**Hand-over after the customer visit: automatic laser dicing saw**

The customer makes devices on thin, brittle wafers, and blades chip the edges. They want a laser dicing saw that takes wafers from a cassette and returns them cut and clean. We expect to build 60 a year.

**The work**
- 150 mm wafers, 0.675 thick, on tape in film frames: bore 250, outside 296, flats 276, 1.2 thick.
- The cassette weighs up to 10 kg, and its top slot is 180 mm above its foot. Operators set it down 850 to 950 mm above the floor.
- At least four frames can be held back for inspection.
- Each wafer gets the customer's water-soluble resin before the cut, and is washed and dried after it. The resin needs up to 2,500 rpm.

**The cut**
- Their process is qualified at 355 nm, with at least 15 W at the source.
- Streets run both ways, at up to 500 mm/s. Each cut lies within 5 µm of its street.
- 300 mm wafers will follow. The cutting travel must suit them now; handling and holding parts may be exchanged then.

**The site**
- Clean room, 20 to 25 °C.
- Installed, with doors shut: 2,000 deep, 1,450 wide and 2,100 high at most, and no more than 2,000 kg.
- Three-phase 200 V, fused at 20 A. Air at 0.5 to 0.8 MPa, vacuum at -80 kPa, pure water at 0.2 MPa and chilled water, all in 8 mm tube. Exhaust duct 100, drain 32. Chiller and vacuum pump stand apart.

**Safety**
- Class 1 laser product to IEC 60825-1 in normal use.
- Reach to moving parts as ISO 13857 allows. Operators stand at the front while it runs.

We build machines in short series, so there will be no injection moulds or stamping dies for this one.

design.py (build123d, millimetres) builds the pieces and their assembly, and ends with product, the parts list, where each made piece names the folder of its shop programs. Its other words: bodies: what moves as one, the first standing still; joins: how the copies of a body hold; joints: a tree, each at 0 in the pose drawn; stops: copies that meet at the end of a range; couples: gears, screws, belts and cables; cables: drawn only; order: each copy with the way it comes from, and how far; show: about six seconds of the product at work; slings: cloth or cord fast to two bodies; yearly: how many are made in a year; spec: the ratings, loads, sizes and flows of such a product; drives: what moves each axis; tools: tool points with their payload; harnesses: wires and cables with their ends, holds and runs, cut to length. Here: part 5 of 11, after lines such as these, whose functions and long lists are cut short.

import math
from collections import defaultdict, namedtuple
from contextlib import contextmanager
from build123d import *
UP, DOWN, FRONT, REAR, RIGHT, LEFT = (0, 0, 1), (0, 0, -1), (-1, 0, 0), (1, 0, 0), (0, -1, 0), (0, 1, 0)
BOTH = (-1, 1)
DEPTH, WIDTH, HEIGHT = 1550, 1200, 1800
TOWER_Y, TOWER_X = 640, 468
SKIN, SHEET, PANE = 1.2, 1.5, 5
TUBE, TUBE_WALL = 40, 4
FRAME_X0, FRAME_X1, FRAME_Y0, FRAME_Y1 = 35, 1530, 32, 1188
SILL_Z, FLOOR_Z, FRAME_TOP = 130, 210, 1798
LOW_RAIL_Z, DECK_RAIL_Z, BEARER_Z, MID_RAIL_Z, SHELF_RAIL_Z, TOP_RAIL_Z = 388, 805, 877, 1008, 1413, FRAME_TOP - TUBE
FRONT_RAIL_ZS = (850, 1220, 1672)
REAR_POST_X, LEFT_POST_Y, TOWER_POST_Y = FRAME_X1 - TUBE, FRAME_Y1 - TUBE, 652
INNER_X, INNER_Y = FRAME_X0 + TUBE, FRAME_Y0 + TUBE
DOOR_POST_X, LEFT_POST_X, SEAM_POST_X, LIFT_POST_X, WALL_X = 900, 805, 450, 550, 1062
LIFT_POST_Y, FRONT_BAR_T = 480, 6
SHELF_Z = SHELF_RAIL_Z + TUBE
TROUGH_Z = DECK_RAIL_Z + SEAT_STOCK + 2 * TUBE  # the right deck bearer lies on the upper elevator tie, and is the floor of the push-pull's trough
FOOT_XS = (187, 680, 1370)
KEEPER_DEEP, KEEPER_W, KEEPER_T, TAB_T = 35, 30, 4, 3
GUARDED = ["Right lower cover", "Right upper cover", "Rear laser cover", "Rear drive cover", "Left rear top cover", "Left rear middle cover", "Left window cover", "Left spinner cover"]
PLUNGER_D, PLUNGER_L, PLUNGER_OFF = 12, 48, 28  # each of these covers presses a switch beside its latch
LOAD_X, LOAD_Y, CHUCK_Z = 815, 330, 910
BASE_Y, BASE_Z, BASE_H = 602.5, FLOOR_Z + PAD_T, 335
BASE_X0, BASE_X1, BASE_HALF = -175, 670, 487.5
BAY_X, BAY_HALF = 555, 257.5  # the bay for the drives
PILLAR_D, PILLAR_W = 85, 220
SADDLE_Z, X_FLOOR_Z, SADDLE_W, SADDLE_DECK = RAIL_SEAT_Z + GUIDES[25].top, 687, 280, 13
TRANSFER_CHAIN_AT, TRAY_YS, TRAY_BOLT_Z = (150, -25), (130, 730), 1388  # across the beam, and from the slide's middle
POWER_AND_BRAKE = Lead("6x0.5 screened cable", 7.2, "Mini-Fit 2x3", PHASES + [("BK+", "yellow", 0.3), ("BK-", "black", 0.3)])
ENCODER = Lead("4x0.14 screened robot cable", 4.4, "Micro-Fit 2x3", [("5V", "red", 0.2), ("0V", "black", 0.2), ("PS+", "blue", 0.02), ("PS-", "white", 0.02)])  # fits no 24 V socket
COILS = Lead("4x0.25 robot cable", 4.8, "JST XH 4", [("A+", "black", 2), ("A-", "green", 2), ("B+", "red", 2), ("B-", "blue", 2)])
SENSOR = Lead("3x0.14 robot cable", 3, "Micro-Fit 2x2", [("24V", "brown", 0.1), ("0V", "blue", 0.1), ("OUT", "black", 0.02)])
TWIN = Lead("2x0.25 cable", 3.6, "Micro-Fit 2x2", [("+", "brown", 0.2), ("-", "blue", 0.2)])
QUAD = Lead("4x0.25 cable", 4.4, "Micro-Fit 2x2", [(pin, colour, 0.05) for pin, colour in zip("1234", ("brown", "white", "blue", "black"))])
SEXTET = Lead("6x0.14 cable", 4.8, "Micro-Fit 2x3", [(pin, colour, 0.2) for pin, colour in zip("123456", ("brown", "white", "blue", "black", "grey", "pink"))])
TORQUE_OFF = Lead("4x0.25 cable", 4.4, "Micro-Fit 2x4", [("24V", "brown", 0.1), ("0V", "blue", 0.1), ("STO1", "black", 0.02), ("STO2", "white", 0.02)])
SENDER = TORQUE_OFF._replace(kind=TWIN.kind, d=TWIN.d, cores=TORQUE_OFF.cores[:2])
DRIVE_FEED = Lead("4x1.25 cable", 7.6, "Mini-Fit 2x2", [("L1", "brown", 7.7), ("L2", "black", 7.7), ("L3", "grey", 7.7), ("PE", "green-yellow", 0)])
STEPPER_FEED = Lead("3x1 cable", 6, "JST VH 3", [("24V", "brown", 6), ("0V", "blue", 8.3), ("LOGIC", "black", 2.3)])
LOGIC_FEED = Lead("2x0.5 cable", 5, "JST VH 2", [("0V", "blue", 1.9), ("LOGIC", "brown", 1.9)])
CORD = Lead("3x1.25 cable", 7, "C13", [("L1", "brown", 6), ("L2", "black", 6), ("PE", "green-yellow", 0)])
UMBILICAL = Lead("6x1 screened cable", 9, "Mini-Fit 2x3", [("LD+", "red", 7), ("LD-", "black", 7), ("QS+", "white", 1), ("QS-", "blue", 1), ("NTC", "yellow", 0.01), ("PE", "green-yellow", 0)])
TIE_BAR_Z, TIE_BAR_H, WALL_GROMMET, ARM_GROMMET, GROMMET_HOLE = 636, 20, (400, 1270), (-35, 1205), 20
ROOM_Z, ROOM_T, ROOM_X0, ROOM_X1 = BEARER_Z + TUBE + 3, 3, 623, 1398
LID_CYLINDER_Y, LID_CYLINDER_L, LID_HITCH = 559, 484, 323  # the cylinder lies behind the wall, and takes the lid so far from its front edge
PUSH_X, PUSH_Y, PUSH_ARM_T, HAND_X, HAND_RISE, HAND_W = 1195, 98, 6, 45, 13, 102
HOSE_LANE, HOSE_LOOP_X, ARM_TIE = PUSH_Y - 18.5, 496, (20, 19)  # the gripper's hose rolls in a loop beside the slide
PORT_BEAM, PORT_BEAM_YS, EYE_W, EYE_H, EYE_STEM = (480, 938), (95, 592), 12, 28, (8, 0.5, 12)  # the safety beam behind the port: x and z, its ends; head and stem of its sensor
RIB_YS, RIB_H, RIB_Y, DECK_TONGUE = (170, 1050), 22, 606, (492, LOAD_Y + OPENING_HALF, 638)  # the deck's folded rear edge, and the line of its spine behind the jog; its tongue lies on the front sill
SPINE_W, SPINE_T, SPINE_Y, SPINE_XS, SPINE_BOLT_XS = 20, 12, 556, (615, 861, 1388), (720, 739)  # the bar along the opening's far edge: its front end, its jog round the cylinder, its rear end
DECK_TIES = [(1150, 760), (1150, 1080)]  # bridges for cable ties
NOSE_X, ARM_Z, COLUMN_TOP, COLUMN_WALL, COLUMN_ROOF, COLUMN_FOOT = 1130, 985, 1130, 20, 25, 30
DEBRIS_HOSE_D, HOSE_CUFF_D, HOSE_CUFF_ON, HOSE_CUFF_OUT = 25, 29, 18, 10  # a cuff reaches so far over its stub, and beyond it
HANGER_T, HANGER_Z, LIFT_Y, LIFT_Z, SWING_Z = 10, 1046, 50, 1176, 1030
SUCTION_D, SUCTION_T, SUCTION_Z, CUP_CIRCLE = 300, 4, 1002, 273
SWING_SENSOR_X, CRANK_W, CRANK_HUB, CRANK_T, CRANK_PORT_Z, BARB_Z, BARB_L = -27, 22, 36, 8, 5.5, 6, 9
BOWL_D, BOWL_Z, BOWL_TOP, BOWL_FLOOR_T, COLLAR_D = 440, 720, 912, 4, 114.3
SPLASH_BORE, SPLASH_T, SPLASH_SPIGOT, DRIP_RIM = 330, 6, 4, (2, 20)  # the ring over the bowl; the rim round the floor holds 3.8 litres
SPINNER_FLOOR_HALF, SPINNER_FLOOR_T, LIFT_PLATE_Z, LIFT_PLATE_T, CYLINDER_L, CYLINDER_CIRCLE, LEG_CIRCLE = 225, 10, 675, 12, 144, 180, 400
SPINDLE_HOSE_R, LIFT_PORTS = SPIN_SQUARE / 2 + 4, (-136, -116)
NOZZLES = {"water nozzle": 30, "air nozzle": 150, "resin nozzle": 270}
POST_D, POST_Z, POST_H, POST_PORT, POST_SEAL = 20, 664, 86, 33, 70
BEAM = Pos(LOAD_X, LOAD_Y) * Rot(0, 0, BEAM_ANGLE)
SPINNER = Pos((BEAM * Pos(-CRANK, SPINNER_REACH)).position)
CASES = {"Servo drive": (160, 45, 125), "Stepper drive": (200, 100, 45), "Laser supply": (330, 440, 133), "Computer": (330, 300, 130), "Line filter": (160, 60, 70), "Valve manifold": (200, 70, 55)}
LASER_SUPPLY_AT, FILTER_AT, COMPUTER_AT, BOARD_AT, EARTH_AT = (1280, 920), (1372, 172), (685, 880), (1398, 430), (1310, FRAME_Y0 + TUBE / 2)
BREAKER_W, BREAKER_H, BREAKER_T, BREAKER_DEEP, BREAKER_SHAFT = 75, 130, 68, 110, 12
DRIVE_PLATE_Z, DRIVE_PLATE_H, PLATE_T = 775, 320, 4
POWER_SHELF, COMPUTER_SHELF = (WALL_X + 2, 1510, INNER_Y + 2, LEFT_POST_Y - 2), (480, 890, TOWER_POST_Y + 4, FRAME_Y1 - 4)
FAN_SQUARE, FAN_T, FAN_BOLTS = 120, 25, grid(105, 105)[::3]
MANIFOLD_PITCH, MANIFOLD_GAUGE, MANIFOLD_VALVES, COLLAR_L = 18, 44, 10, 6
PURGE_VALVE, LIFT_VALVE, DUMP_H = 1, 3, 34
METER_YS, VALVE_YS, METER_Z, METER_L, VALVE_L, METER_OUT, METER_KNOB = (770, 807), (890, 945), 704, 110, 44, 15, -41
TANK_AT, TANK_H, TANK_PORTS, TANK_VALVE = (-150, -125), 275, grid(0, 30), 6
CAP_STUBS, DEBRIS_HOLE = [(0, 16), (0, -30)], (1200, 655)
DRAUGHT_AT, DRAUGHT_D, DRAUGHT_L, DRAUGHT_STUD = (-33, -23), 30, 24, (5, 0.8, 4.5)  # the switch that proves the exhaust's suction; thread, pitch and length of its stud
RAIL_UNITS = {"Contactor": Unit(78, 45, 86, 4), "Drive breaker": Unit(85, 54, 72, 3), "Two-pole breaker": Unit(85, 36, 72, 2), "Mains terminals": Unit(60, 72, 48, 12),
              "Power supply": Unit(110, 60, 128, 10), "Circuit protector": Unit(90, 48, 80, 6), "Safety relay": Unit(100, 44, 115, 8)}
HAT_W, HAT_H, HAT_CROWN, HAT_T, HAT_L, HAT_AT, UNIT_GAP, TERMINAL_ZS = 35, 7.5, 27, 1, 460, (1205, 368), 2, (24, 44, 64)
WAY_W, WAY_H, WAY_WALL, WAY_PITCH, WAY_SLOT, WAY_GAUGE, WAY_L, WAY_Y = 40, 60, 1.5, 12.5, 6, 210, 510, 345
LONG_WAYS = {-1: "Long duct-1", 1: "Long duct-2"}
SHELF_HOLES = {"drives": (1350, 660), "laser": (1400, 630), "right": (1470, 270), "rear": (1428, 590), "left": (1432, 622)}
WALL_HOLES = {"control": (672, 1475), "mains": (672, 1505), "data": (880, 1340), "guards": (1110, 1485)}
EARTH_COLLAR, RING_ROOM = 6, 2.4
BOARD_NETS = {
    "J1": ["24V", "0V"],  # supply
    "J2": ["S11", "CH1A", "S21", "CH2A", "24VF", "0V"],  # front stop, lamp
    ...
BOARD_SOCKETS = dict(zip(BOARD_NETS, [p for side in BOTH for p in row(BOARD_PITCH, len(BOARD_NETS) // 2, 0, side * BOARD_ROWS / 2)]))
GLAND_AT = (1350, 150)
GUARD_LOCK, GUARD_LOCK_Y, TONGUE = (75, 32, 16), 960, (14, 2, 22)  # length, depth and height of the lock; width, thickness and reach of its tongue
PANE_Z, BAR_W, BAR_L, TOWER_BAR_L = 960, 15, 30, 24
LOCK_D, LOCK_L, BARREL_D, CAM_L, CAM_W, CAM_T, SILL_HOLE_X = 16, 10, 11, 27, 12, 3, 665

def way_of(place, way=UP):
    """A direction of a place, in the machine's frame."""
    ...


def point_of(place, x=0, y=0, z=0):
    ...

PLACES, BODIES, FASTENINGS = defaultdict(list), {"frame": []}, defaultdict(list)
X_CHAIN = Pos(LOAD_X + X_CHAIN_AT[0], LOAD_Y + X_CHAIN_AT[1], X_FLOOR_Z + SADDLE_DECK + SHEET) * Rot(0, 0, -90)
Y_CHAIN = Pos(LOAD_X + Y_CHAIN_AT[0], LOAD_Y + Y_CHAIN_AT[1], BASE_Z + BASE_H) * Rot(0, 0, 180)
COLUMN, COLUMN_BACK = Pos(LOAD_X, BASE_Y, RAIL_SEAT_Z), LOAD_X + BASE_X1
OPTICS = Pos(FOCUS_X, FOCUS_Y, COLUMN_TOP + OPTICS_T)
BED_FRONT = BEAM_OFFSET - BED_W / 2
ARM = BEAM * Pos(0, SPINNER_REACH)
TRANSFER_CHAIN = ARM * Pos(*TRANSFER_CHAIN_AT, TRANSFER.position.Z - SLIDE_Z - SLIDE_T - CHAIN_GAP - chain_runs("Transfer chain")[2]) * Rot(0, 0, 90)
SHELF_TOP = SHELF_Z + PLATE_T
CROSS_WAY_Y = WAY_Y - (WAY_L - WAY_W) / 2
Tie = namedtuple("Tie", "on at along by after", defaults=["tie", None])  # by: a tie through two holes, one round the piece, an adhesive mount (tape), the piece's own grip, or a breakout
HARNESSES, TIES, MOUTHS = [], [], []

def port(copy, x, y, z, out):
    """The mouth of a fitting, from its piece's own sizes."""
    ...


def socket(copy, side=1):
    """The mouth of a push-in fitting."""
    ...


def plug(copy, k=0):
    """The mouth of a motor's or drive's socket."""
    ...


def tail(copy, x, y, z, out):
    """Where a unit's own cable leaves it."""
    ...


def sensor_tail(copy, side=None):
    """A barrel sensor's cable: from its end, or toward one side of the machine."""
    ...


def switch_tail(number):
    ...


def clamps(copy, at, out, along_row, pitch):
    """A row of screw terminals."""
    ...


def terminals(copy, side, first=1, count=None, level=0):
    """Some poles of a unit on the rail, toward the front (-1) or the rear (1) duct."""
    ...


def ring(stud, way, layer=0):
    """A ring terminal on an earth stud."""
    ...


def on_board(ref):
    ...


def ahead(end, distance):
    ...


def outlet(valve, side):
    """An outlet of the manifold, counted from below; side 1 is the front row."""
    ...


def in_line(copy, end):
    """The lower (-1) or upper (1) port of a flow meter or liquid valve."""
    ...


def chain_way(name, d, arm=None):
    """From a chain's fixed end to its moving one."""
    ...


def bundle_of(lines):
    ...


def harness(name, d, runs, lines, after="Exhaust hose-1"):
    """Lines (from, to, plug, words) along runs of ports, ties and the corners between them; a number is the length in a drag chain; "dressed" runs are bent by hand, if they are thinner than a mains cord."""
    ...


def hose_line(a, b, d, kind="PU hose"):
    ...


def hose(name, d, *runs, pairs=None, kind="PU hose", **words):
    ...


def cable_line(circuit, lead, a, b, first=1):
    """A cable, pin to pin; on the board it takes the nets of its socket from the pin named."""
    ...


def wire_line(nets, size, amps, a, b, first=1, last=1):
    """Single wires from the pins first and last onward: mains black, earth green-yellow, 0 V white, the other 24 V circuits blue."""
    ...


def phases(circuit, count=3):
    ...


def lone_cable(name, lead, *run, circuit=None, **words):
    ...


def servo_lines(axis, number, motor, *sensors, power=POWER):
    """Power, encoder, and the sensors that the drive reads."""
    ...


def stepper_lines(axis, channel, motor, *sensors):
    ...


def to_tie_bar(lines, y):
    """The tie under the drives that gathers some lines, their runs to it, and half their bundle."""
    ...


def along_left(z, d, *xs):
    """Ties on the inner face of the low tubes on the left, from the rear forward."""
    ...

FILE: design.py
def lay_spinner_hoses():
    x, y, _ = point_of(SPINNER)

    def round_bowl(r, z, *turns):
        return [tuple(point_of(SPINNER * Rot(0, 0, turn), r, 0, z)) for turn in turns]

    tank = [port("Resin tank-1", *p, TANK_H + COLLAR_L, UP) for p in TANK_PORTS]
    front, level = INNER_X - METER_OUT, POST_Z + POST_PORT
    hose("Metered water", 6, [in_line("Flow meter-1", 1), (front, METER_YS[0], 830), (front, VALVE_YS[1], 830), in_line("Liquid valve-2", 1)], kind="PFA hose")
    # The wet hoses that swing with the nozzles are supple and proof against water; the wet ones at rest are PFA
    hose("Water nozzle", 6, [in_line("Liquid valve-2", -1), (front, VALVE_YS[1], 630), (115, y + 13, 640), (145, y + 13, 680), Tie("Bowl leg-2", (x - LEG_CIRCLE / 2, y + 13, 680), REAR), (215, y + 13, 680),
                             Tie("Bowl floor-1", *round_bowl(150, BOWL_Z - BOWL_FLOOR_T - 3, 140), tuple(way_of(Rot(0, 0, 140), RIGHT)), "tape"), *round_bowl(165, 700, 112), (420, y + 186.2, 680), Tie("Bowl leg-1", (x + LEG_CIRCLE / 4, y + 186.2, 680), REAR), (630, 1110, level), (630, socket("Fitting 6-1").at[1], level), socket("Fitting 6-1")], kind="polyether PU hose")
    hose("Drying air", 6, [outlet(7, 1), (113, 1030, 593), (85, 950, 593), (front, METER_YS[1], 593), in_line("Flow meter-2", -1)])
    hose("Air nozzle", 6, [in_line("Flow meter-2", 1), (front, METER_YS[1], 805), (130, 830, 805), (110, 1070, 730), (165, 1083, level), socket("Fitting 6-2")])
    hose("Tank air", 6, [outlet(TANK_VALVE, 1), (113, 900, 575), (*tank[1].at[:2], 545), tank[1]])
    hose("Resin supply", 6, [tank[0], (*tank[0].at[:2], 540), (135, 830, 540), (125, VALVE_YS[0], 775), (front, VALVE_YS[0], 775), in_line("Liquid valve-1", 1)], kind="PFA hose")
    hose("Resin nozzle", 6, [in_line("Liquid valve-1", -1), (front, VALVE_YS[0], 630), (110, 800, 650), (180, 770, 685), (230, 660, 690), (325, 625, level), socket("Fitting 6-3")], kind="polyether PU hose")
    leg = x - LEG_CIRCLE / 2 + 12
    hose("Spinner vacuum", 4, [outlet(9, -1), (157, 990, 629), (leg, y, 625), Tie("Bowl leg-2", (leg, y, 560), DOWN, "round"), (leg, y, 470), (260, y, 420), (x - SPINDLE_HOSE_R, y, 470), socket("Elbow 4-1")._replace(after="Cylinder leg-3")])
    for k, (name, side) in enumerate((("Lift down", 1), ("Lift up", -1)), 1):
        feed, first, second, last = outlet(3, side), f"Tee 4-{k + 2}", f"Tee 4-{k}", f"Elbow 4-{k + 1}"
        z = socket(first).at[2]
        hose(name, 4, [feed, (feed.at[0] + 10, 950 + 10 * k, feed.at[2]), (235, 969, z), socket(first)])
        hose(f"{name}, second cylinder", 4, [socket(first, -1), *round_bowl(131, z, 100, 73, 47, 20), socket(second)], after="Cylinder leg-3")
        hose(f"{name}, third cylinder", 4, [socket(second, -1), *round_bowl(131, z, -20, -47, -73, -100), socket(last)], after="Cylinder leg-3")


def lay_stage_hoses():
    low = along_left(414, 8.4, 1040, 760, 340)
    high = [Tie("Deck-1", (*p, ROOM_Z + 5), LEFT, "round") for p in DECK_TIES]
    x, behind = DECK_TIES[0][0], Tie("Deck-1", (1300, 640, ROOM_Z + 4), FRONT)
    users = [*[port("Lid cylinder-1", 14 - LID_CYLINDER_L / 2 - COLLAR_L, side * 8, 22, FRONT) for side in BOTH], socket("Elbow 4-4")]
    valves = [outlet(2, -1), outlet(2, 1), outlet(1, -1)]
    bearer = Tie("Deck bearer-2", (x, LEFT_POST_Y + 5, ROOM_Z - 35), DOWN, "tape")
    hose("Lid and purge air", 4, [*high, (x, 1160, ROOM_Z + 22), bearer, (x, 1152, 500), (x - 10, 1138, 414), *low],
         [users[2], (x + 5, users[2].at[1], users[2].at[2] - 5), high[0]],
         *[[p, (ROOM_X1 + 28 - 8 * k, p.at[1], p.at[2] + 12), (ROOM_X1 + 28 - 8 * k, behind.at[1], ROOM_Z + 42), ahead(behind, -45), behind] for k, p in enumerate(users[1::-1])],
         [behind, (x, *behind.at[1:]), high[0]],
         *[[low[-1], (300, 1138, 414), (230, 1040, p.at[2]), (p.at[0], 1040 - 10 * (k == 1), p.at[2]), p] for k, p in enumerate(valves)], pairs=list(zip(valves, users)))
    sill, gap, arm = FLOOR_Z + 2, HOSE_LANE, point_of(PLACES["Push arm"][0], *ARM_TIE, PUSH_ARM_T + 2)
    hose("Gripper air", 4, [outlet(4, 1), (113, 1055, 539), (85, 1030, 500), (85, 1030, sill), *[Tie("Cross sill-1", (85, at, sill), RIGHT) for at in (950, 580, 200)], (85, 82, sill),
                            *[Tie("Long sill-1", (at, 82, sill), REAR) for at in (280, 530)], (600, 82, sill), (640, 58, sill), Tie("Long sill-1", (780, 58, sill), REAR), (830, 58, sill), (880, 82, sill), (920, 78, 230),
                            *[Tie("Door post-1", (920, INNER_Y + 2, at), UP) for at in (320, 700)], (920, 76, 750), (960, 78, 800), (1035, 56, 830), (1035, 64, TROUGH_Z + 2),
                            Tie("Deck bearer-1", (975, gap - 2, TROUGH_Z + 2), (-0.99, 0.14, 0), "tape"), (940, gap, TROUGH_Z + 2), (HOSE_LOOP_X, gap, TROUGH_Z + 2), (HOSE_LOOP_X, *arm[1:]), Tie("Push arm-1", tuple(arm), REAR), (568, arm[1] + 2, arm[2]), (571, 100, arm[2]),
                            Tie("Push arm-1", (564, 112, arm[2]), (-0.5, 0.87, 0), "tape"), (547, 145, 956), (545, 195, 960),
                            Tie("Push arm-1", (545, 230, 960), LEFT), (545, 255, 960), (576, 290, 952), (576, LOAD_Y, 949), port("Gripper-1", -20 - COLLAR_L, 0, -8, FRONT)])
    stub, cap = (port(f"Hose cuff-{k}", 0, 0, HOSE_CUFF_OUT, UP) for k in (1, 2))
    hose("Debris suction", DEBRIS_HOSE_D, [stub, (*stub.at[:2], 1075), (1090, 785, 1190), (1092, 785, 1310), (*DEBRIS_HOLE, 1385), (*DEBRIS_HOLE, cap.at[2]), (1360, *cap.at[1:]), cap])


def lay_stage_lines():
    """The X and theta motors' cables and the chuck's vacuum share the drag chains."""
    home, scale = sensor_tail("Axis sensor-2"), tail("Scale head-1", 32, 0, -10, REAR)
    slide, theta = servo_lines("X", 5, "Servo case-2", home), servo_lines("Theta", 6, "Theta motor case-1")
    reading = cable_line("Scale", ENCODER, plug("Servo drive-3", 8), scale)
    valve, elbow = outlet(0, -1), socket("Elbow 6-1")
    tie, runs, half = to_tie_bar([*slide, *theta, reading], 760)
    y_way, x_way = chain_way("Y chain", 16.2), chain_way("X chain", 12)
    x, y, top, deck = X_CHAIN.position.X, Y_CHAIN.position.Y, BASE_Z + BASE_H + half, X_FLOOR_Z + SADDLE_DECK + 5
    low, high, flank = y_way[-1], x_way[-1], LOAD_X + (SADDLE_W + ENCODER.d) / 2
    harness("Stage lines", 6, [
        *runs,
        [tie, (*tie.at[:2], top), (1372, 790, top), Tie("Base-1", (1372, 920, top), LEFT, "tape"), (1372, y, top), Tie("Base-1", (1230, y, top), FRONT, "tape"), *y_way,
         (860, y, low.at[2]), (915, y, 712), (x, 960, 710), *x_way],
        [valve, (157, 1050, 467), (240, 1050, 460), (340, 1145, 424), *along_left(424, 6, 400, 720, 920), (980, 1140, 424), (1060, 1150, 480), (1060, 1165, 596), (1060, y, 580), y_way[0]],
        [high, (x, 520, high.at[2]), (885, 520, 775), (870, *elbow.at[1:]), elbow],
        [low, (845, y, low.at[2]), (890, y - 5, deck + 4), (908, 990, deck + 2), *[last := Tie("Saddle-1", (908, at, deck), RIGHT, "tape") for at in (930, 600, 230)]],
        *[[last, (908, *b.at[1:]), b] for _, b, *_ in slide[:2]],
        [last, (908, 175, deck), (870, 170, 678), (750, 170, 678), (708, 185, deck), Tie("Saddle-1", (708, 230, deck - 3.5), LEFT, "tape"), (706, 270, deck), ahead(home, 22), home],
        [low, (900, y, low.at[2]), (flank + 4, y, 655), *[Tie("Saddle-1", (flank, at, 655), RIGHT, "tape") for at in (950, 750, 550)], (flank + 8, 500, 650), (flank + 8, *scale.at[1:]), scale],
        *[[high, (x, 490, high.at[2]), (b.at[0], 490, b.at[2]), b] for _, b, *_ in theta]], [*slide, *theta, reading, hose_line(valve, elbow, 6)])


def lay_motor_lines():
    home, shut, stepper = sensor_tail("Axis sensor-1"), sensor_tail("Slide sensor-4"), plug("Twin stepper case-1")
    servo, centring = servo_lines("Y", 3, "Servo case-1", home), stepper_lines("Centring", 3, "Twin stepper case-1", shut)
    tie, runs, half = to_tie_bar(servo + centring, 550)
    top, post, level = BASE_Z + BASE_H + half, LIFT_POST_X + TUBE + 3.4, DECK_RAIL_Z + TUBE / 2
    harness("Y and centring motors", 6, [
        *runs, [tie, (*tie.at[:2], top), (1390, 555, top), (1320, 700, top), *[last := Tie("Base-1", (x, 700, top), FRONT, "tape") for x in (1240, 950, 660)]],
        *[[last, (b.at[0], 700, top), (b.at[0], 700, 715), ahead(b, 65), b] for _, b, *_ in servo[:2]],
        [last._replace(at=(950, 700, top)), (880, 700, top), (840, 730, top + 10), ahead(home, 30), home],
        [last, (post, 700, top), (post, 700, 700), (post, 595, 770), rising := Tie("Upper elevator tie-1", (post, 595, level), UP, "tape"), (post + 2, 595, 870), (620, 585, 883), ahead(stepper, 23), stepper],
        [rising, (post, 595, 866), (570, 595, 866), ahead(shut, 55), shut]], servo + centring)

    servo = servo_lines("Spinner", 4, "Spin motor case-1", raised := switch_tail(1), lowered := switch_tail(2))
    tie, runs, half = to_tie_bar(servo, 640)
    top, (x, y, _) = BASE_Z + BASE_H + half, point_of(PLACES["Bowl leg"][2] * Rot(0, 0, 70), 10 + half)
    leg, barrel = Tie("Bowl leg-3", (x, y, 450), DOWN, "round"), Tie("Lift cylinder-1", port("Lift cylinder-1", 15, -23.5 - SENSOR.d / 2, 3 - CYLINDER_L, UP).at, UP, "tape")
    harness("Spinner motor", 6, [
        *runs, [tie, (*tie.at[:2], top), (1410, 645, top), (1320, 790, top), *[Tie("Base-1", (at, 790, top), FRONT, "tape") for at in (1240, 950, 660)], (600, 790, top), (x, y, top), leg],
        *[[leg, (x, y, 370 + 10 * k), (365, 775 + 12 * k, 370 + 10 * k), (377, 775 + 12 * k, b.at[2]), b] for k, (_, b, *_) in enumerate(servo[:2])],
        [leg, (x, y, 385), (barrel.at[0], 875, 385), barrel, ahead(lowered, 40), lowered], [leg, (x, y, 385), (raised.at[0], 875, 385), raised]], servo)

    def under_base(tie, y, front_y, z):
        return [tie, ahead(tie, 50), (1395, y, min(480, tie.at[2] - 80)), (1395, y, 380), (1445, y, 300), (1445, y, z), Tie("Cross sill-3", (FOOT_XS[2] + 15, y, z), FRONT),
                (1300, y, z), (760, front_y, z), Tie("Cross sill-2", (FOOT_XS[1], front_y, z), FRONT)]

    home, port_eye, post = sensor_tail("Axis sensor-3"), sensor_tail("Frame sensor-1", LEFT), (LIFT_POST_X - 4.3, LIFT_POST_Y + TUBE / 2)
    servo = servo_lines("Elevator", 2, "Brake servo case-1", home, port_eye, power=POWER_AND_BRAKE)
    sender, beam = (tail(f"Port sensor-{k}", 0, 0, -EYE_STEM[2], DOWN) for k in (1, 2))
    servo += [cable_line("Port", lead, plug("Servo drive-2", 9), end, first) for lead, end, first in ((TORQUE_OFF, beam, 1), (SENDER, sender, 5))]
    sill = [Tie("Front sill-1", (TOWER_X + 32, y, ROOM_Z - ROOM_T - SHEET - TWIN.d / 2), RIGHT, "tape") for y in (450, 300, 160)]
    tie, runs, half = to_tie_bar(servo, 490)
    way = under_base(tie, 490, 420, FLOOR_Z + half)
    harness("Elevator motor", 7, [
        *runs, way, *[[way[-1], (410, 420, FLOOR_Z + half), ahead(b, 60), b] for _, b, *_ in servo[:2]],
        [way[-1], (545, 420, FLOOR_Z + half), (post[0] - 3, post[1], 260), rising := Tie("Short post-4", (*post, 340), UP), (*post, home.at[2]), ahead(home, 35), home],
        [rising, *[last := Tie("Short post-4", (*post, z), UP) for z in (560, 760)], (post[0] - 12, post[1], 820), ahead(port_eye, 90), port_eye],
        [last, (post[0] - 8, post[1] + 6, 800), ahead(beam, 55), beam],
        [last, (post[0] - 6, post[1], 800), (TOWER_X + 32, post[1], 845), ahead(sill[0], -45), *sill, ahead(sill[-1], 25), (TOWER_X + 26, 125, 880), ahead(sender, 25), sender]], servo)

    lines = [line for k, name in enumerate(NOZZLES, 1) for line in stepper_lines(name.capitalize(), k + 4, f"Stepper case-{k}", sensor_tail(f"Slide sensor-{k}", way_of(PLACES["Slide sensor"][k - 1], (0, -0.96, 0.28))))]
    tie = Tie("Base-1", (LOAD_X + BAY_X + 6, 730, 500), DOWN, "tape")
    runs = [[a, ahead(a, 25 if k % 2 == 0 else 36), (1462 + 16 * (k % 2), a.at[1], 600), ahead(tie, -45), tie] for k, (a, *_) in enumerate(lines)]
    way, floor = under_base(tie, 730, 800, FLOOR_Z + 6), FLOOR_Z + SPINNER_FLOOR_T + DRIP_RIM[1] + 10
    for k, ((_, b, *_), (_, park, *_), turn, over_floor) in enumerate(zip(lines[::2], lines[1::2], NOZZLES.values(), ([(560, 830), (560, 1010)], [(560, 830), (500, 1030), (230, 1030)], [(430, 820), (400, 750)])), 1):
        x, y, _ = point_of(SPINNER * Rot(0, 0, turn + 30), LEG_CIRCLE / 2, -13.4)
        holds = [Tie(f"Bowl leg-{k}", (x, y, z), UP, "round") for z in (320, 500)]
        runs.append([way[-1], (632, 800, FLOOR_Z + 6), (612, 800, floor), *[(*p, floor) for p in over_floor], (x, y, floor), *holds, (x, y, b.at[2] - 30), ahead(b, 45), b])
        runs.append([holds[1], (x, y, 545), (*ahead(park, 30)[:2], 600), ahead(park, 30), park])
    harness("Nozzle motors", 5, [way, *runs], lines)

    def over_plate(end, y):
        return [end, ahead(end, 30), (1470, y, 745), (1450, y, 955)]

    lines, b = stepper_lines("Push pull", 2, "Screw stepper case-1", home := sensor_tail("Slide sensor-5")), plug("Screw stepper case-1")
    pillar, deck = LOAD_X + BASE_X1 - PILLAR_D - 3.4, ROOM_Z + 3.4
    holds = [Tie("Column-1", (pillar, y, 955), RIGHT, "tape") for y in (310, 200)]
    harness("Push pull motor", 5, [*[[*over_plate(a, 527), (pillar, 480, 955), holds[0]] for a, *_ in lines], [*holds, (pillar, 165, 955), (1290, 110, 990), ahead(b, 40), b],
                                   [holds[1], (pillar, 100, 950), Tie("Deck bearer-1", (1290, home.at[1], TROUGH_Z + SENSOR.d / 2), FRONT, "tape"), ahead(home, 50), home]], lines)

    lines = stepper_lines("Z", 4, "Screw stepper case-2", home := sensor_tail("Slide sensor-6"))
    first, last, b = Tie("Deck-1", (1300, 677, deck + 1), FRONT), Tie("Deck-1", (1230, 730, deck), LEFT), plug("Screw stepper case-2")
    nose = Tie("Column-1", (NOSE_X - 3.4, 785, 1040), UP, "tape")
    harness("Z motor", 5, [
        *[[*over_plate(a, 677), (1390, 677, 955), (1340, 677, deck), first] for a, *_ in lines],
        [first, (1230, 677, deck), last, (1230, 790, deck + 10), (NOSE_X - 6, 785, 945), nose, (NOSE_X - 4, 785, 1105), ahead(b, 35), b],
        [nose, (NOSE_X - 4, 785, 1120), (1120, 750, 1122), ahead(home, 34), home]], lines)

    lid_shut, lid_open, lane = switch_tail(3), switch_tail(4), (LID_CYLINDER_Y + 27, ROOM_Z + SENSOR.d / 2)
    lines = [cable_line(end.on, SENSOR, plug("Stepper drive-2", k), end) for k, end in enumerate((lid_shut, lid_open), 12)]
    fork = Tie("Deck-1", (ROOM_X1 - 10, lane[0] - 4, deck - 0.8), FRONT, "tape")
    harness("Lid cylinder switches", SENSOR.d, [
        *[[*over_plate(a, 660), (1432, 600, 945), ahead(fork, -25), fork] for a, *_ in lines], [fork, ahead(lid_open, 15), lid_open],
        [fork, *[Tie("Deck-1", (x, *lane), FRONT) for x in (1290, 1160, 1030)], (1010, *lane), ahead(lid_shut, 20), lid_shut]], lines)


def lay_transfer_lines():
    """Up behind the column, under the power shelf, through the wall and along the chain to the arm; the cups' vacuum joins at the chain."""
    sideways = way_of(ARM, RIGHT)
    home, low, turned_in = sensor_tail("Axis sensor-4"), sensor_tail("Slide sensor-7", sideways), sensor_tail("Slide sensor-8")
    servo = servo_lines("Transfer", 1, "Servo case-3", home)
    lines = [*servo, *stepper_lines("Arm lift", 0, "Screw stepper case-3", low), *stepper_lines("Arm swing", 1, "Swing motor case-1", turned_in)]
    lift, swing, valve, elbow = plug("Screw stepper case-3"), plug("Swing motor case-1"), outlet(8, -1), socket("Elbow 4-5")
    half, (y, z) = round(bundle_of(lines) / 2, 1), WALL_GROMMET
    x, shelf, face = COLUMN_BACK + half, SHELF_Z - half - 1, LEFT_POST_Y - 2
    first, wall = Tie("Column-1", (x, 313, 800), UP, "tape"), Tie("Wall grommet-1", (WALL_X - 1.5 * SHEET, y, z), FRONT, "grip")
    chain, lane = chain_way("Transfer chain", 10.8, "Slide plate-2"), TRANSFER_CHAIN_AT[0]

    def on_arm(*points, place=ARM):
        return [tuple(point_of(place, *p)) for p in points]

    tray = Tie("Chain tray-1", tuple(point_of(BEAM, lane, TRAY_YS[0] + 20, TRANSFER_CHAIN.position.Z + 5.4)), chain[0].along)
    hanger = Tie("Arm grommet-1", tuple(point_of(ARM, BED_FRONT - HANGER_T / 2, *ARM_GROMMET)), tuple(way_of(ARM, FRONT)), "grip")
    harness("Transfer motors", 6, [
        *[[a, ahead(a, 70 if a.along[2] else 45), (x + 4, 313, 687), first] for a, *_ in lines],
        [first, Tie("Column-1", (x, 313, 1115), UP, "tape"), (x + 2, 313, 1340), (1460, y - 10, shelf - 25), (1390, y, shelf - 22), (1365, y, shelf),
         *[Tie("Power shelf-1", (at, y, shelf), FRONT) for at in (1339, 1275)], (1160, y, shelf), (1110, y, z + 70), (1110, y, z), wall],
        *[[wall, (b.at[0], y, z), (*b.at[:2], z), b] for _, b, *_ in servo[:2]],
        [wall, (1030, y, z), (1035, 480, 1320), ahead(home, 40), home],
        [valve, (157, 1055, valve.at[2]), (215, 1060, 680), (215, face, 760), Tie("Left front tie-2", (215, face, MID_RAIL_Z + TUBE / 2), UP), (215, face, SHELF_Z - 20),
         *[Tie("Left front tie-3", (at, face, SHELF_Z - 20), REAR) for at in (300, 600)], (655, face, SHELF_Z - 25), *on_arm((250, 700, 1330), place=BEAM),
         *[Tie("Chain tray-1", p, tuple(sideways)) for p in on_arm((247, 640, 1330), (247, 400, 1330), (247, 170, 1330), place=BEAM)], *on_arm((247, 70, 1330), place=BEAM), ahead(tray, -80), tray],
        [wall, (990, y, z), ahead(tray, -110), tray, *chain, *on_arm((lane, -115, chain[-1].at[2]), (lane - 55, -100, 1260), (lane - 60, *ARM_GROMMET)), hanger],
        [hanger, ahead(hanger, 43), lift],
        [hanger, ahead(hanger, 22), ahead(low, 40), low],
        [hanger, ahead(hanger, 65), *on_arm((-25, 10, 1150), (20, -20, 1115), (10, -70, 1105)), ahead(swing, 43), swing],
        [hanger, ahead(hanger, 60), *on_arm((-25, 12, 1175), (15, 5, 1150), (10, -60, 1130), (-28, -55, 1112)), ahead(turned_in, 60), turned_in],
        [hanger, ahead(hanger, 60), *on_arm((-22, 18, 1175), (24, 5, 1155), (15, -68, 1155)), ahead(elbow, 45), elbow]], [*lines, hose_line(valve, elbow, 4)])

    pad = Pos(PLACES["Suction pad"][0].position) * Pos(0, 0, SUCTION_T + BARB_Z)
    barbs = [port(f"Cup tee-{k}", 0, side * BARB_L, BARB_Z, (0, side, 0)) for k in range(1, 5) for side in BOTH]
    feed, back = socket("Fitting 4-2"), socket("Fitting 4-1")
    hose("Cups, feed", 4, [feed, *on_arm((0, 69, 1012), (-45, 69, 1014), (-45, 0, 1019), (-45, -50, 1014), (45, -50, 1012)), barbs[0]], after="Cup tee-4")
    hose("Cups, return", 4, [barbs[-1], ahead(barbs[-1], 45), ahead(back, 50), back], after="Cup tee-4")
    for k, (a, b) in enumerate(zip(barbs[1::2], barbs[2::2]), 1):
        hose(f"Cups, link {k}", 4, [a, *[tuple(point_of(pad * Rot(0, 0, 90 * k + turn), CUP_CIRCLE / 2 + 2)) for turn in (-27, 0, 27)], b], after="Cup tee-4")


def down_column(y, d):
    """Two holds on the column's back, above the drives."""
    return [Tie("Column-1", (COLUMN_BACK + d / 2, y, z), DOWN, "tape") for z in (COLUMN_TOP - 15, ARM_Z + 10)]


def through_shelf(hole, above, x=0):
    """Down through a grommet of the power shelf."""
    return [(SHELF_HOLES[hole][0] + x, SHELF_HOLES[hole][1], SHELF_TOP + z) for z in (above, -PLATE_T / 2, -60)]


def through_wall(hole, reach=40, y=0):
    """From the rear forward through a grommet of the wall."""
    return [(WALL_X + x, WALL_HOLES[hole][0] + y, WALL_HOLES[hole][1]) for x in (reach, -SHEET, -reach)]


def to_drives(y, d, x):
    """From the rear duct's end through the shelf, along the rear tie and down behind the column."""
    under = REAR_POST_X + 12 + x, SHELF_RAIL_Z - d / 2
    return [*through_shelf("drives", 40, x), (1440, 670, 1398), (under[0], 690, under[1]), Tie("Rear tie-1", (under[0], 735, under[1]), LEFT), (under[0], y, under[1]), (COLUMN_BACK + d, y, 1280), *down_column(y, d)]


def off_board(ref):
    """Up from a socket, the further from the duct the higher."""
    return [on_board(ref), ahead(on_board(ref), 32 - BOARD_SOCKETS[ref][1] / 10)]

def in_ducts(lines, height, *entries):
    """Leads each entry (side, run) on into the front (-1) or rear (1) duct, and joins them by a trunk so high over the shelf."""
    z, mouths = SHELF_TOP + height, defaultdict(list)
    xs = {side: HAT_AT[0] + side * WAY_GAUGE / 2 for side in BOTH}
    for side, run in entries:
        x, y, _ = getattr(run[-1], "at", run[-1])
        y = min(max(y, CROSS_WAY_Y), WAY_Y + (WAY_L + WAY_W) / 2)
        MOUTHS.append((y - WAY_Y, math.copysign(1, xs[side] - x), bundle_of([line for line in lines if run[0] in line[:2]] or lines)))
        mouths[next((m for m in mouths if m[0] == side and abs(m[1] - y) < WAY_PITCH), (side, y))].append([*run, "dressed", (xs[side], y, z)])
    order, runs, trunk = sorted(mouths, key=lambda m: m[0] * m[1]), [], []
    for k, (side, y) in enumerate(order):
        run, *others = mouths[side, y]
        if k and side != order[k - 1][0]:
            trunk += ["dressed", *[(x, CROSS_WAY_Y, z) for x in xs.values()]]
        if others or 0 < k < len(order) - 1:
            trunk.append(Tie(LONG_WAYS[side], (xs[side], max(y - 2 * WAY_PITCH, CROSS_WAY_Y + WAY_W / 2), z), LEFT, "breakout"))
            runs += [[*branch, trunk[-1]] for branch in (run, *others)]
        else:
            trunk += run[::-1] if k else run
    return [trunk, *runs]


def ducted(name, d, lines, height, *entries, runs=(), **words):
    harness(name, d, [*in_ducts(lines, height, *entries), *runs], lines, **words)


def from_rail(lines):
    """The entries of those ends that lie on the rail's units."""
    return [(round(s.along[0]), [s]) for s in dict.fromkeys(s for line in lines for s in line[:2]) if s.on.rpartition("-")[0] in RAIL_UNITS]


def lay_mains():
    """Gland, main breaker, filter, contactor and branch breakers; each outgoing cable starts at the terminals."""
    gland, split = tail("Supply gland-1", 0, 0, -10, DOWN), Tie("Supply gland-1", (*GLAND_AT, 1760), DOWN, "breakout")
    breaker = {end: clamps("Main breaker-1", (0, end * BREAKER_H / 2, 30), (0, end, 0), REAR, BREAKER_W / 3) for end in BOTH}
    choke = {end: clamps("Line filter-1", (end * CASES["Line filter"][0] / 2, 0, 30), (end, 0, 0), LEFT, 12) for end in BOTH}
    earth = [ring(2, FRONT), ring(1, LEFT, 1)]
    harness("Incoming supply", 5, [[gland, split, ahead(split, 40), ahead(breaker[1], 50), breaker[1]], [split, ahead(split, 40), (1180, EARTH_AT[1], 1660), ahead(earth[0], 60), earth[0]]],
            [wire_line(phases("Supply"), "4 mm2", 14, gland, breaker[1]), wire_line(["PE"], "4 mm2", 0, gland, earth[0], 4)])
    harness("Breaker to filter", 5, [[breaker[-1], ahead(breaker[-1], 54), (1470, 45, choke[-1].at[2]), ahead(choke[-1], 47), choke[-1]]], [wire_line(phases("Main"), "4 mm2", 14, breaker[-1], choke[-1])])

    def strip(side, first, count):
        return terminals("Mains terminals-1", side, first, count)

    main, guard, drives, laser, control = ({side: terminals(copy, side, 1, poles) for side in BOTH} for copy, poles in (("Contactor-1", 3), ("Contactor-2", 3), ("Drive breaker-1", 3), ("Two-pole breaker-1", 2), ("Two-pole breaker-2", 2)))
    supply = terminals("Power supply-1", -1, 1, 3)
    lines = [  # each pole of a contactor has two clamps, and each clamp one wire
        wire_line(phases("Filtered"), "4 mm2", 14, choke[1], main[1]),
        wire_line(phases("Filtered", 2), "4 mm2", 4, terminals("Contactor-1", 1, 1, 2, 1), control[1]),
        wire_line(phases("Switched"), "4 mm2", 7.7, main[-1], guard[-1]),
        wire_line(phases("Switched")[1:], "4 mm2", 6, terminals("Contactor-1", -1, 2, 2, 1), laser[-1]),
        wire_line(phases("Guarded"), "4 mm2", 7.7, guard[1], drives[1]._replace(after="Drive breaker-1")),
        wire_line(phases("Drive"), "1.5 mm2", 7.7, drives[-1], strip(-1, 1, 3)),
        wire_line(phases("Laser", 2), "1.5 mm2", 6, laser[1], strip(-1, 5, 2)),
        wire_line(phases("Control", 2), "1.5 mm2", 1.3, control[-1], strip(1, 8, 2)),
        wire_line(phases("Control", 2), "1.5 mm2", 2.7, control[-1], supply),
        wire_line(["PE"], "1.5 mm2", 0, strip(-1, 11, 1), supply, 1, 3),
        wire_line(["PE"], "4 mm2", 0, earth[1], strip(1, 12, 1))]
    ducted("Mains distribution", 4, lines, 16, *from_rail(lines), (1, [choke[1], ahead(choke[1], 30)]), (1, [earth[1], ahead(earth[1], 25)]))

    right, rear = (port(f"Earth stud-{k}", 0, 0, EARTH_COLLAR, UP) for k in (4, 6))
    for name, side, pole, stud, way, slack in (("Right", -1, 12, right, UP, [(1135, 60, 1720), (1140, 150, 1690), (1140, 150, SHELF_TOP + 50)]),
                                               ("Rear", 1, 10, rear, LEFT, [(1490, 340, 1740), (1400, 300, 1690), (1345, 285, 1580), (1345, 285, SHELF_TOP + 50)])):
        a, b = strip(side, pole, 1), stud._replace(along=way, row=stud.along, by="ring M6")
        ducted(f"{name} cover earth", 4, [wire_line(["PE"], "4 mm2", 0, a, b)], 50, (side, [a]), (side, [b, ahead(b, 70), *slack]))

    case = clamps("Line filter-1", (-CASES["Line filter"][0] / 2, 20, 12), FRONT, LEFT, 12)
    for name, a, b, slack in (("Filter earth", ring(1, REAR), case, [(1352, EARTH_AT[1], SHELF_TOP + 8)]),
                              ("Drive cover earth", ring(3, RIGHT, 1), ring(5, UP), [(1400, 1100, 1056), (1450, 1100, 960), (1500, 1100, 860), (1535, 1105, 860)]),
                              ("Left cover earth", ring(3, FRONT), ring(7, DOWN), [(1330, 1168, 1056), (1290, 1120, 1100), (1250, 1185, 1120)])):
        harness(name, 4, [[a, *slack, b]], [wire_line(["PE"], "4 mm2", 0, a, b)])
    a, b = strip(1, 1, 4), plug("Servo drive-6", 4)
    ducted("Drive feed", 7, [cable_line("Drive", DRIVE_FEED, a, b)], 40, (1, [a]), (1, [b, *to_drives(b.at[1], DRIVE_FEED.d, -3)[::-1]]))
    a, b = strip(1, 5, 3), plug("Laser supply-1", 1)
    ducted("Laser feed", 7, [cable_line("Laser", CORD, a, b)], 26, (1, [a]), (1, [b]))
    a, b = strip(-1, 8, 3), plug("Computer-1", 2)
    ducted("Computer feed", 7, [cable_line("Control", CORD, a, b)], 30, (-1, [a]), (-1, [b, ahead(b, 120), *through_wall("mains")[::-2]]))
    for k in range(6, 1, -1):
        a, b = plug(f"Servo drive-{k}", 5), plug(f"Servo drive-{k - 1}", 4)
        harness(f"Drive feed, link {k - 1}", 5, [[a, ahead(a, 40), ahead(b, 40), b]], [wire_line([*phases("Drive"), "PE"], "AWG16", round(1.3 * (k - 1), 1), a, b)])
        HARNESSES[-1]["runs"][0]["cover"] = "sleeve"  # a second insulation


def lay_low_voltage():
    """24 V by the electronic fuse to the board, to all drives' logic and, behind the contactors' fourth poles, to the steppers; the board's lines to relay, contactors and fans."""
    lines = [wire_line(["DC", "0V"], "1.5 mm2", 10.2, terminals("Power supply-1", 1, 3, 2), terminals("Circuit protector-1", 1, 1, 2)),
             wire_line(["DC"], "1.5 mm2", 6, terminals("Power supply-1", 1, 2, 1), terminals("Contactor-1", 1, 4, 1)),
             wire_line(BOARD_NETS["J1"], "AWG22", 1.9, terminals("Circuit protector-1", 1, 5, 2), on_board("J1"))]
    ducted("24 V supply", 3, lines, 32, *from_rail(lines), (1, off_board("J1")), after="Interlock board-1")
    lines = [wire_line(["Switched DC"], "1.5 mm2", 6, terminals("Contactor-1", -1, 4, 1), terminals("Contactor-2", -1, 4, 1)),
             wire_line(["Guarded DC"], "1.5 mm2", 6, terminals("Contactor-2", 1, 4, 1), terminals("Circuit protector-1", -1, 3, 1))]
    ducted("Switched 24 V", 3, lines, 38, *from_rail(lines))
    a, b = terminals("Circuit protector-1", 1, 3, 3, 1), plug("Stepper drive-2", 8)
    ducted("Stepper feed", 6, [cable_line("Drive", STEPPER_FEED, a, b)], 46, (1, [a]), (1, [b, ahead(b, 42), (1490, 825, 760), *to_drives(825, STEPPER_FEED.d, 4)[::-1]]))
    a, b = plug("Stepper drive-2", 9), plug("Stepper drive-1", 8)
    lone_cable("Stepper feed, link", STEPPER_FEED, a, ahead(a, 45), ahead(b, 45), b, circuit="Drive")
    a, b = plug("Stepper drive-2", 14), plug("Servo drive-6", 10)
    lone_cable("Logic feed", LOGIC_FEED, a, (b.at[0], *a.at[1:]), b, circuit="Drive")
    for k in range(6, 1, -1):
        a, b = plug(f"Servo drive-{k}", 11), plug(f"Servo drive-{k - 1}", 10)
        lone_cable(f"Logic feed, link {k - 1}", LOGIC_FEED, a, ahead(a, 36), ahead(b, 36), b, circuit="Drive")

    ends = [("J7", 1, 4, terminals("Contactor-1", 1, level=2)), ("J7", 5, 4, terminals("Contactor-2", 1, level=2)),
            ("J8", 1, 8, terminals("Safety relay-1", 1)), ("J18", 1, 6, terminals("Safety relay-1", 1, 1, 6, 1)), ("J9", 1, 4, terminals("Safety relay-1", -1, 1, 4))]
    lines = [wire_line(BOARD_NETS[ref][first - 1:first - 1 + count], "AWG22", 0.5, on_board(ref), end, first) for ref, first, count, end in ends]
    ducted("Safety relay", 2, lines, 44, *from_rail(lines), *[(1, off_board(ref)) for ref in ("J7", "J8", "J9", "J18")], after="Interlock board-1")
    fans = [tail(f"Fan-{k}", -FAN_SQUARE / 2, -45, FAN_T / 2, FRONT) for k in (1, 2)]
    near, far = (Tie("Power shelf-1", (1461, y, SHELF_TOP + 3), RIGHT, "tape") for y in (715, 880))
    fans.append(bay := clamps("Fan-4", (FAN_SQUARE / 2, -45, FAN_T / 2), REAR, LEFT, 5))
    rail = Tie("Rear rail-2", (DEPTH - KEEPER_DEEP - PLATE_T - TWIN.d / 2, 880, 968), DOWN, "tape")
    down = [*through_shelf("drives", 40, -6), (1440, 650, 1392), (1500, 700, 1390), (1500, 880, 1380), *down_column(880, TWIN.d)[:1], rail, (1505, 880, 520), ahead(bay, 60), bay]
    ducted("Rear fans", 4, [cable_line("Fan", TWIN, on_board("J6"), fan, first) for fan, first in zip(fans, (1, 3, 5))], 50,
           (1, off_board("J6")), (1, down[::-1]), (1, [near, (1461, 682, SHELF_TOP + 5), (1345, 685, SHELF_TOP + 30), (1310, 650, SHELF_TOP + 50)]),
           runs=[[fans[0], ahead(fans[0], 45), (1461, 685, SHELF_TOP + 8), near], [fans[1], ahead(fans[1], 25), (1461, 915, SHELF_TOP + 6), far, near]])
    a, b = plug("Computer-1", 5), tail("Fan-3", FAN_SQUARE / 2, -45, FAN_T / 2, REAR)
    lone_cable("Computer fan", TWIN, a, ahead(a, 50), ahead(b, 25), b)


def lay_safety_loop():
    """Stop buttons, door switches, key switch and lamp; the computer's line to the board shares the way along the tower."""
    def button(copy, pitch=4.5):
        return clamps(copy, (-10, 0, -22), FRONT, UP, pitch)

    stop, key, lamp = button("Stop button-1")._replace(after="@tower corner"), button("Key switch-1", 2.5)._replace(along=(0.28, 0.96, 0)), button("Power lamp-1")
    door = tail("Door switch-1", -GUARD_LOCK[0] / 2, 0, 8, FRONT)._replace(after="Door switch-1")
    signals, post = plug("Computer-1"), Tie("Tower post-1", (FRAME_X0 + 12, TOWER_POST_Y + TUBE + 5.4, 1505), DOWN)
    tower = along_tower(683, 170, 400, 620, 830, 970)
    lines = [cable_line("", lead, on_board(ref), end, first) for lead, ref, first, end in ((QUAD, "J2", 1, stop), (SEXTET, "J13", 1, key), (TWIN, "J2", 5, lamp), (SEXTET, "J3", 1, door), (QUAD, "J10", 1, signals))]
    ducted("Front safety", 5, lines, 48, *[(1, off_board(ref)) for ref in ("J2", "J3", "J10", "J13")], (-1, [tower[-1], *through_wall("control")[::-2]]), runs=[
        [post, ahead(post, 42), (100, 696, 1460), (125, 683, 1458), *tower],
        *[[end, ahead(end, 18), (54, 710, end.at[2] - 8), ahead(post, -18), post] for end in (stop, lamp)], [key, ahead(key, 20), (66, 712, key.at[2] - 4), ahead(post, -25), post],
        [door, ahead(door, 25), Tie("Front tie-3", (FRAME_X0 + TUBE - 8, 850, FRONT_RAIL_ZS[2] - SEXTET.d / 2), RIGHT), (72, 740, 1668), (60, 705, 1660), ahead(post, -60), post],
        [signals, ahead(signals, 50), ahead(tower[-1], -50), tower[-1]]])
    door, half = tail("Sill switch-2", 18, 0, 8, REAR), QUAD.d / 2
    y, post = door.at[1], DOOR_POST_X + TUBE + half
    way = [door, (SILL_HOLE_X, y, 980), (SILL_HOLE_X, y, PANE_Z), (SILL_HOLE_X, y, 900), (710, 63, 897), Tie("Sill bar-1", (770, 66 - half, 897), REAR, "tape"), (820, 60, 890), (865, 30, 864),
           Tie("Door post-1", (DOOR_POST_X + TUBE / 2, FRAME_Y0 - half, 862), REAR, "tape"), (965, 32, 860), (985, 52, 875), (980, 52, 910), (post + 1, 52, 950), *[Tie("Door post-1", (post, 52, z), UP) for z in (1000, 1170, 1340)],
           (post + 2, 50, 1385), (975, 27, 1420), Tie("Right tie-1", (1030, FRAME_Y0 - half, SHELF_Z - 20), REAR), (1100, 27, 1440), (1100, 35, SHELF_TOP + 36)]
    ducted("Side door switch", 4, [cable_line("", QUAD, on_board("J4"), door)], 38, (-1, way), (1, off_board("J4")))
    stop = button("Stop button-2")
    lone_cable("Rear stop", QUAD, on_board("J5"), ahead(on_board("J5"), 60), (1440, 250, 1570), ahead(stop, 70), stop)


def along_tower(y, *xs):
    return [Tie("Computer shelf-1", (x, y, SHELF_TOP + 5), REAR, "tape") if COMPUTER_SHELF[0] < x < COMPUTER_SHELF[1] else Tie("Tower tie-1", (x, y, SHELF_Z + 6), REAR) for x in xs]


def lay_guard_lines():
    """The switches of the covers and of the lid, and the supply of all valves: down through the shelf beside the board and on under it, or over it and forward through the wall."""
    def switch(cover):
        return tail(f"Cover switch-{GUARDED.index(cover + ' cover') + 1}", 0, 0, PLUNGER_L, UP)

    def from_board(ref, hole, y):
        x, middle = SHELF_HOLES[hole]
        return [on_board(ref), ahead(on_board(ref), 55), *[(x, middle + y, SHELF_TOP + z) for z in (70, -PLATE_T / 2, -50)]]

    def pair(name, ref, trunk, *branches):
        fork = next(s for s in trunk[::-1] if isinstance(s, Tie))
        harness(name, 5, [trunk, *[[fork, *way, ahead(end, 30), end] for *way, end in branches]], [cable_line("", QUAD, on_board(ref), way[-1], first) for way, first in zip(branches, (1, 5))])

    tie, right, left = REAR_POST_X - 3.8, INNER_Y + 3.8, LEFT_POST_Y - 3.8
    level, post = SHELF_RAIL_Z + 14, REAR_POST_X + 26
    pair("Right cover switches", "J14", [*from_board("J14", "right", 0), (1470, 225, 1400), Tie("Rear tie-1", (tie, 170, level), RIGHT), (tie, 110, level), (post, right + 4, 1380), Tie("Rear post-1", (post, right, 1300), DOWN), Tie("Rear post-1", (post, right, 1060), DOWN)],
         [(post, right, 1020), (1500, 100, 990), switch("Right upper")], [(post, right, 1010), (1540, 90, 950), (1540, 90, 830), Tie("Rear post-1", (post, right - 1.6, 780), DOWN), (post, right, 710), (1500, 100, 674), switch("Right lower")])
    pair("Rear cover switches", "J15", [*from_board("J15", "rear", 0)[:-1], Tie("Shelf grommet-4", (*SHELF_HOLES["rear"], SHELF_Z - 15), DOWN, "breakout")],
         [(*SHELF_HOLES["rear"], 1391), switch("Rear laser")], [(*SHELF_HOLES["rear"], 1370), (1495, 560, 1335), *down_column(560, QUAD.d), (1487, 565, 960), (1465, 595, 962), switch("Rear drive")])
    pair("Left cover switches", "J16", [*from_board("J16", "left", 3), (1478, 665, 1412), *[Tie("Rear tie-1", (tie, y, level), LEFT) for y in (720, 880, 1040)], (tie, 1110, level), (post, left - 4, 1380), *[Tie("Rear post-2", (post, left, z), DOWN) for z in (1300, 1150)]],
         [(post, left, 1110), (1500, 1112, 1077), switch("Left rear top")], [(post, left, 1040), (1490, 1105, 1010), switch("Left rear middle")])
    lid, deck = tail("Sill switch-1", 18, 0, 8, REAR), ROOM_Z + SPINE_T + QUAD.d / 2
    lone_cable("Lid switch", QUAD, *from_board("J20", "left", -4), (1495, 575, 1340), *down_column(590, QUAD.d), (1487, 590, 955), (1430, RIB_Y, deck + 3),
               *[Tie("Deck spine-1", (x, RIB_Y, deck), FRONT, "tape") for x in (1370, 1210, 1050)], ahead(lid, 25), lid)

    def to_front(ref, y, lane, height):
        hold = Tie("Left rear tie-3", (1000, lane, SHELF_Z + 3.8), FRONT, "tape")
        return [(1, off_board(ref)), (-1, [hold, ahead(hold, -30), *through_wall("guards", 35, y)[::-1], (1090 + y, 1040, SHELF_TOP + 6), *[Tie("Power shelf-1", (1090 + 2 * y, at, SHELF_TOP + 3.8), RIGHT, "tape") for at in (980, 780)], (1090 + 2 * y, 740, SHELF_TOP + 4), (1100, 660, SHELF_TOP + height)])], hold

    entries, hold = to_front("J17", 4, 1158, 22)
    window, spinner, fork = switch("Left window"), switch("Left spinner"), Tie("Door post-2", (LEFT_POST_X + 12, left, 1350), DOWN)
    ducted("Spinner cover switches", 5, [cable_line("", QUAD, on_board("J17"), end, first) for end, first in ((window, 1), (spinner, 5))], 22, *entries, runs=[
        [hold, (930, 1158, SHELF_Z + 6), (900, 1130, 1440), (fork.at[0], 1135, 1420), fork], [fork, ahead(fork, 45), (780, 1115, 1320), ahead(window, 35), window],
        [fork, Tie("Door post-2", (fork.at[0], left + 1.6, 1080), DOWN), (fork.at[0], left, 985), (770, 1168, 985), *[Tie("Left front tie-2", (x, 1168, MID_RAIL_Z - QUAD.d / 2), FRONT) for x in (700, 480, 280)],
         (240, 1168, 1000), (235, 1110, 990), ahead(spinner, 45), spinner]])
    entries, hold = to_front("J19", -4, 1176, 30)
    dump, coils, fork = tail("Air regulator-1", 0, 0, 48 + DUMP_H, UP), plug("Valve manifold-1", 1), Tie("Left front tie-2", (260, left + 0.7, MID_RAIL_Z + TUBE / 2), DOWN)
    ducted("Valve supply", 4, [cable_line("", TWIN, on_board("J19"), end, first) for end, first in ((dump, 1), (coils, 3))], 30, *entries, runs=[
        [hold, (915, 1176, SHELF_Z + 12), (905, 1120, 1460), (870, 1125, 1405), (740, 1130, 1405), *[Tie("Left front tie-3", (x, 1168, SHELF_RAIL_Z - 3.1), FRONT) for x in (660, 340)], (260, 1168, 1405), (260, left, 1300), fork],
        [fork, ahead(fork, 70), (190, 1110, 930), (*ahead(dump, 30)[:2], 900), ahead(dump, 30), dump], [fork, (260, left, 800), (265, 1120, 640), ahead(coils, 70), coils]])


def lay_laser_lines():
    """Down through the power shelf, and into the optics cover from its right end."""
    def to_optics(x, d):
        under = SHELF_Z - d / 2
        return [(x, 520, under - 8), *[Tie("Power shelf-1", (x, y, under), RIGHT, "tape") for y in (450, 230)]]

    def over_bench(x, end, d):
        top = OPTICS.position.Z + d / 2
        return [(1390, 170, 1440), (x, 80, 1330), (x, 80, top), *[Tie("Optical plate-1", (x, y, top), LEFT, "tape", "Attenuator-1") for y in (170, 480, 790)], (x, end.at[1], top + 5), ahead(end, 35), end]

    feed, head, drive_out, attenuator = plug("Laser supply-1", 4), plug("Laser head-1"), plug("Laser supply-1", 3), tail("Attenuator-1", 25, 0, 20, REAR)
    lone_cable("Laser umbilical", UMBILICAL, feed, *through_shelf("laser", 80), *to_optics(1400, UMBILICAL.d), (1400, 170, 1445), (1400, 65, 1340), (1400, 65, head.at[2]), head, circuit="Head")
    lone_cable("Attenuator", COILS, drive_out, ahead(drive_out, 45), *through_shelf("laser", 50, 5), *to_optics(1408, COILS.d), *over_bench(1306, attenuator, COILS.d))
    shutter = tail("Shutter-1", 25, 0, 20, REAR)
    way = [*through_shelf("laser", 50, -5), *to_optics(1392, SEXTET.d), *over_bench(1299, shutter, SEXTET.d)]
    ducted("Shutter", 4, [cable_line("", SEXTET, on_board("J11"), shutter)], 46, (1, off_board("J11")), (1, way[::-1]))
    interlock, draught = plug("Laser supply-1", 2)._replace(by=TWIN.plug), clamps("Exhaust switch-1", (0, 0, DRAUGHT_L), UP, REAR, 5)
    lines = [wire_line([net], "AWG22", 0.05, *ends) for net, *ends in (("ILK1", on_board("J12"), interlock, 1, 1), ("ILK2", on_board("J12"), draught, 2, 1), ("ILK5", draught, interlock, 2, 2))]
    ducted("Laser interlock", 4, lines, 46, (1, off_board("J12")), (1, [draught, ahead(draught, 30), (1350, draught.at[1], SHELF_TOP + 46)]), (1, [interlock, ahead(interlock, 40)]))
